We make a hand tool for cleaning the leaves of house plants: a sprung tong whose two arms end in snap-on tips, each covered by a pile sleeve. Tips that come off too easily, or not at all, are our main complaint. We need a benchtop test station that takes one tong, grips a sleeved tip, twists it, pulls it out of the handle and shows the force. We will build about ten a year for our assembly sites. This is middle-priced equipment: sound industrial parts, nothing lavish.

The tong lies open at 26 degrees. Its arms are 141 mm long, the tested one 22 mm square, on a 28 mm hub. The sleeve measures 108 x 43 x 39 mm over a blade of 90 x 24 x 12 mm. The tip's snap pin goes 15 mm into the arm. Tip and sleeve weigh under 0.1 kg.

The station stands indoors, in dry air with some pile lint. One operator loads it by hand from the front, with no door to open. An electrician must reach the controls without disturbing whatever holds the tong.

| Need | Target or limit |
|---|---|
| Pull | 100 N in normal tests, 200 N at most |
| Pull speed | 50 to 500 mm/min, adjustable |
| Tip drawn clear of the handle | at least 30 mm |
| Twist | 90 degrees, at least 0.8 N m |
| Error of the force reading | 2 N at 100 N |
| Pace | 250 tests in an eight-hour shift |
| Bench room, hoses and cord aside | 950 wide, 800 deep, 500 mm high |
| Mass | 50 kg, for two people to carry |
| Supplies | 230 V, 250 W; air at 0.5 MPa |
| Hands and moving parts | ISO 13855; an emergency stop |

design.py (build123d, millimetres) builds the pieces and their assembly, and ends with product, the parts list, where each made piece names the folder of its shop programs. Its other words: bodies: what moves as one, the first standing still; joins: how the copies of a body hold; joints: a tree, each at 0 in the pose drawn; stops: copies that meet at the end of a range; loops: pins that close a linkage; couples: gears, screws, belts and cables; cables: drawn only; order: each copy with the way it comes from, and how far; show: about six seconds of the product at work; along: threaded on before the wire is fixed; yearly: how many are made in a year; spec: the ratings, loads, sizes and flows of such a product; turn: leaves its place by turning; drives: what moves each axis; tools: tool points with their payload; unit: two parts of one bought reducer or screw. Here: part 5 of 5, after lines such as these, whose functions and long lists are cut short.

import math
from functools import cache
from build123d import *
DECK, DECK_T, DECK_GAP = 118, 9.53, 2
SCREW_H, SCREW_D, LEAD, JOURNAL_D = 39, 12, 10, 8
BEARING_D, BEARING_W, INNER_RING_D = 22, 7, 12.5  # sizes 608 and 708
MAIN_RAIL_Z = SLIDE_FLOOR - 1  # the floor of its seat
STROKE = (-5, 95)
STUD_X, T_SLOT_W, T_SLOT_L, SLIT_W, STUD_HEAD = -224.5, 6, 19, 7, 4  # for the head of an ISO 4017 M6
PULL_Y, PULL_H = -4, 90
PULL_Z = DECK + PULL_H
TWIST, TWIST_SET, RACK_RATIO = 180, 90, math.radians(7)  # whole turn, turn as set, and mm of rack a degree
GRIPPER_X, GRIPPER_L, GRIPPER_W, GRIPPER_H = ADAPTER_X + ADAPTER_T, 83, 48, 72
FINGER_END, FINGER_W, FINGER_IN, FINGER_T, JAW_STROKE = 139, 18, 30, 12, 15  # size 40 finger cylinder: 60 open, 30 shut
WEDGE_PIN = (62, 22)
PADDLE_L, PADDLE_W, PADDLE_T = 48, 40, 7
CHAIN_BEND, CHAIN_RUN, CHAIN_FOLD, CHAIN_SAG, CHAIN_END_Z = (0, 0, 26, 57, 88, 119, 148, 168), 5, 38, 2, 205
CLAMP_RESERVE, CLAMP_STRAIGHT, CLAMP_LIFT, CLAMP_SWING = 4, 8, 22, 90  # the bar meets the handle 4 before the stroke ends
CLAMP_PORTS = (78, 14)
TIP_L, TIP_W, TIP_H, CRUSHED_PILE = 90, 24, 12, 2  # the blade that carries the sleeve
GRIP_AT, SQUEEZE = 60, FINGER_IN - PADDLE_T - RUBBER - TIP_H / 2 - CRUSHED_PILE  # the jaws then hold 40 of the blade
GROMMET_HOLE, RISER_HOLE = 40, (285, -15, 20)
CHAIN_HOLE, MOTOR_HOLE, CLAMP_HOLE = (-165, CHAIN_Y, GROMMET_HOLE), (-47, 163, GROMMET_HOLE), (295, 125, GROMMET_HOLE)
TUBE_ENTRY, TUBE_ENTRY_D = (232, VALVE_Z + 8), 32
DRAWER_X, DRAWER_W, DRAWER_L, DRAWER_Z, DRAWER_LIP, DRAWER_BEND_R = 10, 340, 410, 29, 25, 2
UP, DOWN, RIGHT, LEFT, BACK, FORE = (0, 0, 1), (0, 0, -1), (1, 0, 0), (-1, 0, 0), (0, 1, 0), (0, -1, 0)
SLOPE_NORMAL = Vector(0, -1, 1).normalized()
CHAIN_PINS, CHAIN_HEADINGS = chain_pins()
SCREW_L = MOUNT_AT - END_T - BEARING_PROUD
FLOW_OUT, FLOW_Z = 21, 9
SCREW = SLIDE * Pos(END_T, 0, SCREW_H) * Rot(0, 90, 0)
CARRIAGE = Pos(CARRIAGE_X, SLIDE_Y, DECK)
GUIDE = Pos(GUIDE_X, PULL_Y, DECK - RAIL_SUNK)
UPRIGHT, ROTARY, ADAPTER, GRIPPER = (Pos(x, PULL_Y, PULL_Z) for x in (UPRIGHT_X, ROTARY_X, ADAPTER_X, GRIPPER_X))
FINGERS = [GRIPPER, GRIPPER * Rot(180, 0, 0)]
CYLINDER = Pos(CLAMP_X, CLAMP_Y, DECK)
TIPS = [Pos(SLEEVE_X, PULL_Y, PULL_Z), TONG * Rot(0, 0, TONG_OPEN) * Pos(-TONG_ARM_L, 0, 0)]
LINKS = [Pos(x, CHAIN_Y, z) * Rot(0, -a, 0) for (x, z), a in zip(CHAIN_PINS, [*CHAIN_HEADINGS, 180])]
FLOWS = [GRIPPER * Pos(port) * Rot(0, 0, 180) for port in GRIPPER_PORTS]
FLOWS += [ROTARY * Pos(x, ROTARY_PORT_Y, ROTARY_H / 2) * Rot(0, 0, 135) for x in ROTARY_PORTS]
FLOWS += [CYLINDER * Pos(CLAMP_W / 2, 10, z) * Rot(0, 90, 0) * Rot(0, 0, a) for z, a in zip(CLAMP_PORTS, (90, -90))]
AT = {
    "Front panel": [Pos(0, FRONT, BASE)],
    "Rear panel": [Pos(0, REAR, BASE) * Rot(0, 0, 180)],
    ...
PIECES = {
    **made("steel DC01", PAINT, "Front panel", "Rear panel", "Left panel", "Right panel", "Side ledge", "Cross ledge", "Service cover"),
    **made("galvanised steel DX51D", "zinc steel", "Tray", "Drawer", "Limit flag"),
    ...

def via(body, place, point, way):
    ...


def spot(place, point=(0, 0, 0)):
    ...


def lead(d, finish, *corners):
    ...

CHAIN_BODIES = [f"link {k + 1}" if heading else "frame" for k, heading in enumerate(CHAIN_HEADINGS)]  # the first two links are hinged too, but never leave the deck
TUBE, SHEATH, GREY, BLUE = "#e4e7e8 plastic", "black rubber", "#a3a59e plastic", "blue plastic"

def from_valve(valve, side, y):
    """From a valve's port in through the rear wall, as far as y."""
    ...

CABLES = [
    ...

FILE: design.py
    lead(4, TUBE, *from_valve(2, 1, CLAMP_HOLE[1]), (*CLAMP_HOLE[:2], TUBE_ENTRY[1]), (*CLAMP_HOLE[:2], DECK + CLAMP_PORTS[0]), spot(FLOWS[4], (FLOW_OUT + 15, 0, FLOW_Z)), spot(FLOWS[4], (FLOW_OUT, 0, FLOW_Z))),
    lead(4, TUBE, *from_valve(2, -1, RISER_HOLE[1]), (RISER_HOLE[0] + 2, RISER_HOLE[1], TUBE_ENTRY[1]), (RISER_HOLE[0] + 2, RISER_HOLE[1], DECK + CLAMP_PORTS[1]), spot(FLOWS[5], (FLOW_OUT + 10, 0, FLOW_Z)), spot(FLOWS[5], (FLOW_OUT, 0, FLOW_Z))),
]


# ---------------------------------------------------------------- product


def every(*names):
    """All copies of these pieces; a name with its number stands for that copy alone."""
    return [copy for name in names for copy in ([f"{name}-{k + 1}" for k in range(len(AT[name]))] if name in AT else [name])]


def put(way, travel, *names):
    return {"put": every(*names), "from": list(way), "travel": travel}


def put_by(moves, *names):
    """Several straight moves, from its place outward."""
    return {"put": every(*names), "path": [list(Vector(way) * travel) for way, travel in moves]}


def first(*names):
    return {"put": every(*names)}


def group(name, *steps):
    return {"group": name, "steps": list(steps)}


def joined(how, host, *names):
    return [[copy, host, how] for copy in every(*names)]


def joint(name, kind, on, moves, at, axis, span=None, **more):
    return {"name": name, "type": kind, "on": on, "moves": moves, "at": list(at), "axis": list(axis), **({"range": span} if span else {}), **more}


CHAIN_FOLDS = [b - a for a, b in zip([0, *CHAIN_HEADINGS], CHAIN_HEADINGS)]

# Screws on the slide, head and clamp that have no locknut go in with medium threadlocker.
ORDER = [
    group("front", first("Front panel"), put_by([(UP, 6), (BACK, 60)], "Flange nut-5", "Flange nut-6"), put(BACK, 20, "Cross ledge-1")),
    group("rear", first("Rear panel"), put(FORE, 40, "Cover nut", "Valve nut-3", "Valve nut-4"), put_by([(UP, 6), (FORE, 40)], "Flange nut-7", "Flange nut-8"), put(FORE, 20, "Cross ledge-2")),
    group("right", first("Right panel"), put(LEFT, 40, "Air unit nut", "Valve nut-1", "Valve nut-2"), put_by([(UP, 6), (LEFT, 40)], "Flange nut-3", "Flange nut-4", "Foot nut-3", "Foot nut-4"), put(LEFT, 20, "Side ledge-2")),
    first("Left panel"),
    put_by([(UP, 6), (RIGHT, 40)], "Flange nut-1", "Flange nut-2", "Foot nut-1", "Foot nut-2"),
    put(LEFT, 15, "Earth stud-2"),
    put(RIGHT, 20, "Side ledge-1"),
    put(FORE, 100, "@front"),
    put(BACK, 60, "@rear"),
    put(RIGHT, 60, "@right"),
    put(SLOPE_NORMAL, 30, "Stop shroud"),
    put(SLOPE_NORMAL, 75, "Stop button"),
    *[put(SLOPE_NORMAL, 40, f"Push button-{k + 1}", ring) for k, ring in enumerate(every("Button ring", "Start light ring"))],
    put(-SLOPE_NORMAL, 45, "Button nut", "Stop button nut"),
    put(FORE, 30, "Rocker switch", "Rocker"),
    put(FORE, 30, "Mains inlet"),
    put_by([(BACK, 50), (DOWN, 60)], "Mains clip"),
    *[put_by([(RIGHT, 50), (DOWN, 90)], name) for name in ("Earth washer-2", "Earth lug-2", "Earth nut-2")],
    put(LEFT, 45, "Fuse holder"),
    put(RIGHT, 45, "Fuse holder nut"),
    put(RIGHT, 40, "Fuse boot"),
    put(BACK, 10, "Tube grommet"),
    put(RIGHT, 10, "Wall grommet"),
    put(RIGHT, 30, "Air unit", "Air dial", "Air bowl", "Air ring", "Oiler dome", "Oiler knob", "Air bracket", "Slide valve", "Air nipple", "Air elbow"),
    put(RIGHT, 50, "Air unit screw"),
    put(RIGHT, 20, "Dump valve"),
    put(RIGHT, 45, "Dump valve screw"),
    put(BACK, 20, "Manifold", "Solenoid valve", "Valve coil"),
    put(BACK, 70, "Manifold screw"),
    group(
        "mount",
        first("Motor mount"),
        put(LEFT, 20, "Fixed bearing outer-2", "Fixed bearing inner-2"),
        put(LEFT, 20, "Fixed bearing outer-1", "Fixed bearing inner-1"),
        put(LEFT, 10, "Bearing cap"),
        put(LEFT, 15, "Bearing cap screw", "Buffer-3", "Buffer-4"),  # the cap stays clear of the mount: its screws are drawn crosswise to 0.3 N m and no more, with threadlocker
    ),
    group("carriage", first("Carriage"), put(UP, 20, "Carriage dowel", "Carriage diamond pin"), put(DOWN, 30, "Limit flag"), put(DOWN, 35, "Flag screw")),
    group("saddle", first("Head saddle"), put(UP, 20, "Upright dowel", "Upright diamond pin")),
    group("adapter", first("Gripper adapter"), put(RIGHT, 20, "Gripper dowel", "Gripper diamond pin"), put(LEFT, 15, "Table dowel")),
    group("end", first("End block"), put(RIGHT, 15, "Buffer post"), put(RIGHT, 15, "Buffer-1", "Buffer-2")),
    group(
        "slide",
        first("Slide body"),
        put(UP, 50, "Main rail"),
        put(UP, 50, "Main rail screw"),
        put(LEFT, 125, "Main block"),
        put(UP, 30, "@carriage"),
        put(UP, 50, "Carriage screw"),
        put(LEFT, 265, "Ball screw", "Ball nut"),
        put(RIGHT, 80, "@mount"),
        put(DOWN, 20, "Mount dowel", "Mount diamond pin"),
        put(DOWN, 20, *every("Block screw")[2:]),
        put(RIGHT, 55, "Bearing spacer"),
        put(RIGHT, 50, "Bearing locknut"),
        put(LEFT, 75, "Ball nut screw"),  # tightened with the carriage run up to the fixed bearings
        put(LEFT, 20, "Floating bearing outer", "Floating bearing inner"),
        put(UP, 30, "Bearing clip"),
        put(LEFT, 65, "@end"),
        put(DOWN, 20, *every("Block screw")[:2]),
        put(RIGHT, 45, "Coupling"),
        put(RIGHT, 30, "Servo motor", "Servo rotor"),
        put(RIGHT, 85, "Motor screw"),
        put(BACK, 20, "Limit switch"),
        put(BACK, 25, "Limit switch screw"),
        put(UP, 20, "Slide cover"),
        put(UP, 20, "Slide cover screw"),
    ),
    *[group(f"jaw {k}", first(f"Jaw-{k}"), put(way, 15, f"Jaw facing-{k}")) for k, way in ((1, DOWN), (2, UP))],
    group(
        "wrist",
        first("Rotary body", "Rotary table", "Rack piston"),
        put(DOWN, 10, "Reed switch-3", "Reed switch-4"),
        put(RIGHT, 10, "@adapter"),
        put(RIGHT, 20, "Table screw"),
        put(LEFT, 10, "Thrust bearing seat ring", "Thrust bearing shaft ring"),
        put(LEFT, 60, "Tie screw"),
        put(RIGHT, 20, "Tie lock screw"),
        put(RIGHT, 20, "Gripper body", "Gripper guide", "Gripper piston", "Gripper finger"),
        put(LEFT, 70, "Gripper screw"),
        put(BACK, 10, "Reed switch-1", "Reed switch-2"),
        *[put(UP, 10, f"Flow control-{k}", f"Flow needle-{k}") for k in (1, 2, 3, 4)],
        put(RIGHT, 45, "@jaw 2"),
        put(UP, 20, "Jaw screw-3", "Jaw screw-4"),
        put(RIGHT, 90, "@jaw 1"),
        put(DOWN, 20, "Jaw screw-1", "Jaw screw-2"),
    ),
    group(
        "head",
        first("Head block", "Head block seal", "Grease nipple"),
        put(UP, 10, "@saddle"),
        put(UP, 50, "Saddle screw"),
        put(UP, 20, "Head upright"),
        put(DOWN, 40, "Upright screw"),
        put(LEFT, 25, "Load cell"),
        put(RIGHT, 30, "Load cell screw"),
        put(LEFT, 10, "Cell locknut"),  # it is run onto its stud first
        put(LEFT, 15, "Cell stud"),
        put(RIGHT, 25, "@wrist"),
        put(LEFT, 35, "Rotary screw"),
    ),
    group("clamp", first("Clamp arm"), put(DOWN, 15, "Clamp bar dowel"), put(DOWN, 15, "Clamp bar"), put(DOWN, 25, "Clamp bar screw"), put(DOWN, 15, "Bar facing")),
    group("gauge", first("Gauge plate"), put(UP, 10, "Gauge case", "Gauge front", "Gauge keypad", "Gauge display", "Gauge lens", "Cell plug", "Data plug"), put(DOWN, 20, "Gauge screw")),
    put(UP, 30, "Deck"),
    put(DOWN, 20, "Deck screw"),
    *[put(DOWN, 15, name) for name in ("Earth washer-3", "Earth lug-3", "Earth screw")],
    put(DOWN, 15, "Harness socket"),
    put(DOWN, 45, "Harness screw"),
    put(UP, 20, "Deck grommet", "Riser grommet", "Slide dowel", "Slide diamond pin", "Riser dowel", "Riser diamond pin"),
    put(UP, 20, "@slide"),
    put(DOWN, 25, "Slide screw"),
    put(UP, 10, "Head rail"),
    put(UP, 25, "Head rail screw"),
    group("plate", first("Carriage plate"), put(UP, 25, "Anchor dowel", "Anchor diamond pin"), put(DOWN, 10, "Overload lug"), put(DOWN, 35, "Lug screw")),
    put(UP, 20, "@plate"),
    put(UP, 25, "Carriage plate screw"),
    put(RIGHT, 170, "@head"),
    put(DOWN, 20, "Overload locknut"),
    put(LEFT, 45, "Push stop screw", "Pull stop screw"),
    put(UP, 25, "Cell anchor", "Chain bracket", "Tube clip"),
    put(UP, 35, "Anchor screw", "Chain bracket screw", "Tube clip screw"),
    put(LEFT, 35, "Stud plunger"),
    *[{"put": [link], "in_place": "opened"} for link in every("Chain fixed end", "Chain link", "Chain moving end")],  # each link springs over the pins of the last
    put(UP, 30, "Chain screw"),
    put(UP, 20, "Clamp cylinder", "Clamp piston", "Clamp rod"),
    put(DOWN, 25, "Cylinder screw"),
    put(RIGHT, 10, "Reed switch-5", "Reed switch-6"),
    put(RIGHT, 10, "Flow control-6", "Flow needle-6"),
    put(UP, 20, "Gusset"),
    put(UP, 40, "Gusset screw"),
    put(UP, 20, "Riser wall"),
    put(DOWN, 25, "Riser screw"),
    put(UP, 15, "Nest plate dowel", "Nest plate diamond pin"),
    put(UP, 70, "Nest plate"),
    put(UP, 20, "Nest plate screw", "Nest dowel", "Nest diamond pin"),
    put(RIGHT, 10, "Flow control-5", "Flow needle-5"),
    put(UP, 20, "Nest"),
    put(UP, 20, "Nest screw"),
    put(UP, 20, "Nest block"),
    put(UP, 40, "Nest block screw"),
    group("test piece", first("Tong", "Tong button", "Tong tip"), *[put(via("frame", tip, (0, 0, 0), LEFT)[2], TIP_L + 5, f"Sleeve-{k + 1}") for k, tip in enumerate(TIPS)]),
    put(UP, 50, "@test piece"),  # in use it is laid in last, with the clamp swung aside
    put(UP, 20, "@clamp"),
    put(UP, 25, "Clamp arm screw"),
    put(UP, 20, "@gauge"),
    put(UP, 50, "Gauge plate screw"),
    group(
        "tray",
        first("Tray"),
        put(DOWN, 15, "Tray nut", "Earth stud-1"),
        put(UP, 20, "Drawer runner", "Earth washer-1"),
        put(UP, 15, "Earth lug-1"),
        put(UP, 30, "Runner screw", "Earth nut-1"),
    ),
    put(DOWN, 30, "@tray"),
    put(DOWN, 15, "Tray screw", "Foot"),
    put(DOWN, 30, "Foot screw"),
    group(
        "drawer",
        first("Drawer"),
        put(FORE, 15, "Drawer lip nut"),
        put(DOWN, 15, "Drawer nut", "Board standoff", "Earth stud-3"),
        put(UP, 20, "DIN rail", "Wire duct", "Servo drive", "Interface board", "Earth washer-4"),
        put(UP, 15, "Earth lug-4"),
        put(UP, 70, "Unit screw", "Short unit screw", "Board screw", "Earth nut-3"),
        put(LEFT, 330, "Mains filter"),  # these five also clip on and off from above
        put(LEFT, 300, "Terminal row"),
        put(LEFT, 220, "Controller"),
        put(LEFT, 90, "Safety relay"),
        put(LEFT, 45, "Gauge converter"),
        put(UP, 10, "Duct lid", "Power supply"),
        put(DOWN, 10, "Supply screw"),
    ),
    put(BACK, DRAWER_L + 5, "@drawer"),
    put_by([(DOWN, 10), (BACK, 190)], "Harness plug"),
    put(BACK, 10, "Service cover"),
    put(BACK, 15, "Service cover screw"),
    group(
        "guard",
        first("Rear pane"),
        put(LEFT, 10, "Left pane"),
        put(RIGHT, 10, "Low pane"),
        put(UP, 10, "Shelf pane"),
        put(RIGHT, 10, "Right pane"),
        put(UP, 10, "Roof pane"),
        put(FORE, 40, "Curtain bar-1", "Curtain window-1", "Curtain cap-1", "Curtain cap-2", "Curtain plug-1"),  # into the notch of the shelf pane
        put(FORE, 40, "Curtain bar-2", "Curtain window-2", "Curtain cap-3", "Curtain cap-4", "Curtain plug-2"),
        put(LEFT, 10, "Curtain washer-1", "Curtain washer-2"),
        put(RIGHT, 10, "Curtain washer-3", "Curtain washer-4"),
        put(LEFT, 20, "Curtain screw-1", "Curtain screw-2"),
        put(RIGHT, 20, "Curtain screw-3", "Curtain screw-4"),
    ),
    put(UP, 170, "@guard"),
    put(LEFT, 20, "Guard washer-1", "Guard washer-2"),
    put(RIGHT, 20, "Guard washer-3", "Guard washer-4"),
    put(LEFT, 20, "Guard screw-1", "Guard screw-2"),
    put(RIGHT, 20, "Guard screw-3", "Guard screw-4"),
    put_by([(RIGHT, 40), (UP, 200), (FORE, 520)], "Guard nut-1", "Guard nut-2"),
    put_by([(LEFT, 40), (UP, 200), (FORE, 520)], "Guard nut-4"),
    put_by([(LEFT, 170), (FORE, 100), (UP, 100), (FORE, 240)], "Guard nut-3"),  # over the low pane, and through the open end of the riser
    put(FORE, 25, "Mains plug"),
]

product = {
    "name": "Benchtop pull and twist test station",
    "yearly": 10,
    "pieces": PIECES,
    "bodies": {
        "frame": every("Deck"),
        "carriage": every("Main block", "Carriage", "Carriage screw", "Limit flag", "Flag screw", "Ball nut", "Ball nut screw", "Carriage plate", "Carriage plate screw", "Carriage dowel", "Carriage diamond pin",
                          "Cell anchor", "Anchor screw", "Anchor dowel", "Anchor diamond pin", "Stud plunger", "Chain bracket", "Chain bracket screw", "Tube clip", "Tube clip screw", "Chain moving end", "Chain screw-3", "Chain screw-4",
                          "Overload lug", "Lug screw", "Push stop screw", "Overload locknut-1"),
        "screw": every("Ball screw", "Fixed bearing inner", "Floating bearing inner", "Bearing clip", "Bearing spacer", "Bearing locknut", "Coupling", "Servo rotor"),
        "head": every("Head block", "Head block seal", "Grease nipple", "Head saddle", "Saddle screw", "Head upright", "Upright screw", "Upright dowel", "Upright diamond pin", "Load cell", "Load cell screw",
                      "Cell stud", "Cell locknut", "Pull stop screw", "Overload locknut-2",
                      "Rotary body", "Rotary screw", "Thrust bearing seat ring", *[f"{name}-{k}" for name in ("Flow control", "Flow needle", "Reed switch") for k in (3, 4)]),
        "gripper": every("Rotary table", "Gripper adapter", "Table screw", "Table dowel", "Thrust bearing shaft ring", "Tie screw", "Tie lock screw",
                         "Gripper dowel", "Gripper diamond pin", "Gripper screw", "Gripper body", "Gripper guide", *[f"{name}-{k}" for name in ("Flow control", "Flow needle", "Reed switch") for k in (1, 2)]),
        "upper rack": ["Rack piston-1"],
        "lower rack": ["Rack piston-2"],
        "wedge": every("Gripper piston"),
        "upper jaw": ["Gripper finger-1", "Jaw-1", "Jaw facing-1", "Jaw screw-1", "Jaw screw-2"],
        "lower jaw": ["Gripper finger-2", "Jaw-2", "Jaw facing-2", "Jaw screw-3", "Jaw screw-4"],
        "clamp piston": every("Clamp piston"),
        "clamp": every("Clamp rod", "Clamp arm", "Clamp arm screw", "Clamp bar", "Clamp bar screw", "Clamp bar dowel", "Bar facing"),
        "tip": ["Tong tip-1"],
        "sleeve": ["Sleeve-1"],
        **{body: [copy] for body, copy in zip(CHAIN_BODIES, every("Chain link")) if body != "frame"},
    },
    "joins": [
        # TIG seams at the corners and along the ledges, ground flush
        *[[end, side, "weld"] for end in ("Front panel-1", "Rear panel-1") for side in ("Left panel-1", "Right panel-1")],
        *[[ledge, panel, "weld"] for ledge, panel in zip(every("Side ledge", "Cross ledge"), every("Left panel", "Right panel", "Front panel", "Rear panel"))],
        *joined("press", "Left panel-1", "Flange nut-1", "Flange nut-2", "Foot nut-1", "Foot nut-2", "Earth stud-2"),
        *joined("press", "Right panel-1", "Flange nut-3", "Flange nut-4", "Foot nut-3", "Foot nut-4", "Air unit nut", "Valve nut-1", "Valve nut-2"),
        *joined("press", "Front panel-1", "Flange nut-5", "Flange nut-6"),
        *joined("press", "Rear panel-1", "Flange nut-7", "Flange nut-8", "Cover nut", "Valve nut-3", "Valve nut-4"),
        *joined("press", "Tray-1", "Tray nut", "Earth stud-1"),
        *joined("press", "Drawer-1", "Drawer nut", "Drawer lip nut", "Board standoff", "Earth stud-3"),
        *joined("press", "Fuse holder-1", "Fuse boot"),  # its neck is stretched over the thread
        *joined("press", "Deck-1", "Slide dowel", "Slide diamond pin", "Riser dowel", "Riser diamond pin"),
        *joined("press", "Slide body-1", "Mount dowel", "Mount diamond pin"),
        *joined("press", "Carriage-1", "Carriage dowel", "Carriage diamond pin"),
        *joined("press", "Carriage plate-1", "Anchor dowel", "Anchor diamond pin"),
        *joined("press", "Head saddle-1", "Upright dowel", "Upright diamond pin"),
        *joined("press", "Gripper adapter-1", "Gripper dowel", "Gripper diamond pin", "Table dowel"),
        *joined("press", "Nest plate-1", "Nest dowel", "Nest diamond pin"),
        *joined("press", "Clamp arm-1", "Clamp bar dowel"),
        *joined("press", "Riser wall-1", "Nest plate dowel"),
        *joined("press", "Riser wall-2", "Nest plate diamond pin"),
        *joined("press", "Ball screw-1", "Floating bearing inner"),  # a j5 journal, drawn at its nominal size
        *joined("press", "Mains inlet-1", "Mains plug"),  # plugged in, and held by its contact springs
        *joined("snap", "Front panel-1", "Rocker switch", "Mains inlet"),
        *joined("clamp", "Coupling-1", "Ball screw", "Servo rotor"),
        *joined("clamp", "DIN rail-1", "Gauge converter", "Safety relay", "Controller", "Terminal row", "Mains filter"),
        *[[f"Duct lid-{k}", f"Wire duct-{k}", "clamp"] for k in (1, 2)],  # the lid clips over beads that are left out
        *[[switch, host, "clamp"] for switch, host in zip(every("Reed switch"), ["Gripper body-1"] * 2 + ["Rotary body-1"] * 2 + ["Clamp cylinder-1"] * 2)],
        *[[f"Jaw facing-{k}", f"Jaw-{k}", "glue"] for k in (1, 2)],
        *joined("glue", "Clamp bar-1", "Bar facing"),
        *joined("glue", "Front panel-1", "Mains clip"),
        *joined("glue", "Gauge case-1", "Gauge front", "Gauge display", "Gauge lens"),  # as the gauge is sold
        *joined("glue", "Rear pane-1", "Left pane", "Right pane"),
        *joined("glue", "Roof pane-1", "Left pane", "Right pane", "Rear pane"),
        *joined("glue", "Low pane-1", "Left pane", "Right pane", "Shelf pane"),
        *joined("glue", "Shelf pane-1", "Left pane", "Right pane"),
        *joined("rests", "Nest-1", "Tong"),
        *joined("snap", "Tong-1", "Tong tip"),
        *joined("press", "Tong tip-2", "Sleeve-2"),  # it is stretched over its tip and pulls off like the other
    ],

    "joints": [
        joint("slide", "slide", "frame", "carriage", spot(CARRIAGE, (0, 0, MAIN_RAIL_Z + 6)), RIGHT, STROKE),
        joint("screw", "hinge", "frame", "screw", spot(SCREW, (0, 0, SCREW_L + BEARING_W)), RIGHT),
        joint("float", "slide", "frame", "head", spot(GUIDE, (0, 0, 9)), RIGHT, STROKE),  # the head on its own rail, drawn along through the load cell
        joint("twist", "hinge", "head", "gripper", spot(ROTARY, (28, 0, 0)), LEFT, (0, TWIST)),  # it rests at one end, and a shock absorber sets the other
        joint("upper rack", "slide", "head", "upper rack", spot(AT["Rack piston"][0]), BACK, (0, TWIST * RACK_RATIO)),
        joint("lower rack", "slide", "head", "lower rack", spot(AT["Rack piston"][1]), FORE, (0, TWIST * RACK_RATIO)),
        joint("grip", "slide", "gripper", "wedge", spot(GRIPPER, (20, 0, 0)), RIGHT, (0, JAW_STROKE)),
        joint("upper jaw", "slide", "gripper", "upper jaw", spot(FINGERS[0], (GRIPPER_L + 9.5, 0, 36)), DOWN, (0, JAW_STROKE)),
        joint("lower jaw", "slide", "gripper", "lower jaw", spot(FINGERS[1], (GRIPPER_L + 9.5, 0, 36)), UP, (0, JAW_STROKE)),
        joint("clamp", "slide", "frame", "clamp piston", spot(CYLINDER, (0, 0, 28)), UP, (-CLAMP_RESERVE, CLAMP_LIFT)),  # below 0 only with the nest empty
        joint("swing", "hinge", "clamp piston", "clamp", spot(CYLINDER, (0, 0, 28)), UP, (0, CLAMP_SWING), after={"clamp": CLAMP_LIFT}),  # it turns while it lifts
        joint("tip", "turn-slide", "frame", "tip", spot(TIPS[0], (10, 0, 0)), LEFT, {"slide": (0, GRIP_AT), "turn": (-180, 180)}, comes_out=True),
        joint("sleeve", "slide", "tip", "sleeve", spot(TIPS[0], (-TIP_L / 2, 0, 0)), LEFT, (0, TIP_L + 1), comes_out=True),
        *[joint(body, "hinge", before, body, spot(link), FORE, (-fold - CHAIN_SAG * (before != "frame"), CHAIN_FOLD - fold), limp=True)
          for before, body, link, fold in zip(CHAIN_BODIES, CHAIN_BODIES[1:], LINKS[1:], CHAIN_FOLDS[1:]) if body != "frame"],
    ],
    "stops": [
        {"joint": "slide", "at": STROKE[0], "between": ["Carriage-1", "Buffer-1"]},
        {"joint": "slide", "at": STROKE[1], "between": ["Carriage-1", "Buffer-3"]},
    ],
    "loops": [
        {"between": ["carriage", "head"], "type": "slot", "at": [STUD_X, PULL_Y, PULL_Z], "axis": list(UP), "along": list(BACK)},
        *[{"between": ["wedge", jaw], "type": "slot", "at": spot(GRIPPER, (WEDGE_PIN[0], 0, s * WEDGE_PIN[1])), "axis": list(BACK), "along": [1, 0, s]} for jaw, s in (("upper jaw", 1), ("lower jaw", -1))],
        {"between": [CHAIN_BODIES[-1], "carriage"], "at": spot(LINKS[-1]), "axis": list(FORE)},
    ],
    "couples": [
        {"follows": "screw", "drive": "slide", "ratio": -360 / LEAD, "between": ["Ball screw-1", "Ball nut-1"], "unit": True},
        *[{"follows": rack, "drive": "twist", "ratio": RACK_RATIO, "between": [copy, "Rotary table-1"], "unit": True} for rack, copy in zip(("upper rack", "lower rack"), every("Rack piston"))],
    ],
    "drives": [
        # 0.318 and 0.955 N m on a 10 mm lead at 90 %
        {"joint": "slide", "by": ["Servo motor-1", "Servo rotor-1"], "rated": 180, "peak": 540, "speed": 100},
        # The air drives are rated at 0.5 MPa and peak at 0.6, less their friction
        {"joint": "twist", "by": ["Rotary body-1", "Rotary table-1"], "rated": 1.0, "peak": 1.2, "speed": 180},
        {"joint": "grip", "by": ["Gripper body-1", "Gripper piston-1"], "rated": 500, "peak": 600, "speed": 50},
        {"joint": "clamp", "by": ["Clamp cylinder-1", "Clamp piston-1"], "rated": 150, "peak": 180, "speed": 50},
        # The swing has no actuator of its own: the clamp's piston turns the rod in its top 14 mm, through a cam at 40 %
        {"joint": "swing", "with": "clamp", "by": ["Clamp cylinder-1", "Clamp rod-1"], "rated": 0.5, "peak": 0.6, "speed": 300},
    ],
    "tools": [{"on": "Gripper body-1", "at": spot(GRIPPER, (FINGER_END + PADDLE_L / 2, 0, 0)), "payload_kg": 0.1}],
    "cables": CABLES,
    "order": ORDER,
    "show": [
        {"move": {"clamp": CLAMP_STRAIGHT}, "seconds": 0.4},
        {"move": {"clamp": CLAMP_LIFT, "swing": CLAMP_SWING}, "seconds": 0.5},
        {"move": {"clamp": CLAMP_STRAIGHT, "swing": 0}, "seconds": 0.5},
        {"move": {"clamp": 0}, "seconds": 0.4},
        {"move": {"slide": GRIP_AT}, "seconds": 0.9},
        {"move": {"grip": SQUEEZE}, "seconds": 0.3},
        {"move": {"twist": TWIST_SET, "tip.turn": TWIST_SET}, "seconds": 0.8},
        {"move": {"twist": 0, "tip.turn": 0}, "seconds": 0.8},
        {"move": {"slide": 0, "tip.slide": GRIP_AT}, "seconds": 1.4},
        {"move": {"grip": 0}, "seconds": 0.3},
    ],
    "spec": {
        "grams": 45000,
        "volts": 230,
        "watts": 250,
        "loads": [{"on": "Jaw-2", "newtons": 200, "way": list(RIGHT)}, {"on": "Nest-1", "newtons": 200, "way": list(LEFT)}],  # the cell's rating; the working pull is 100
    },
}
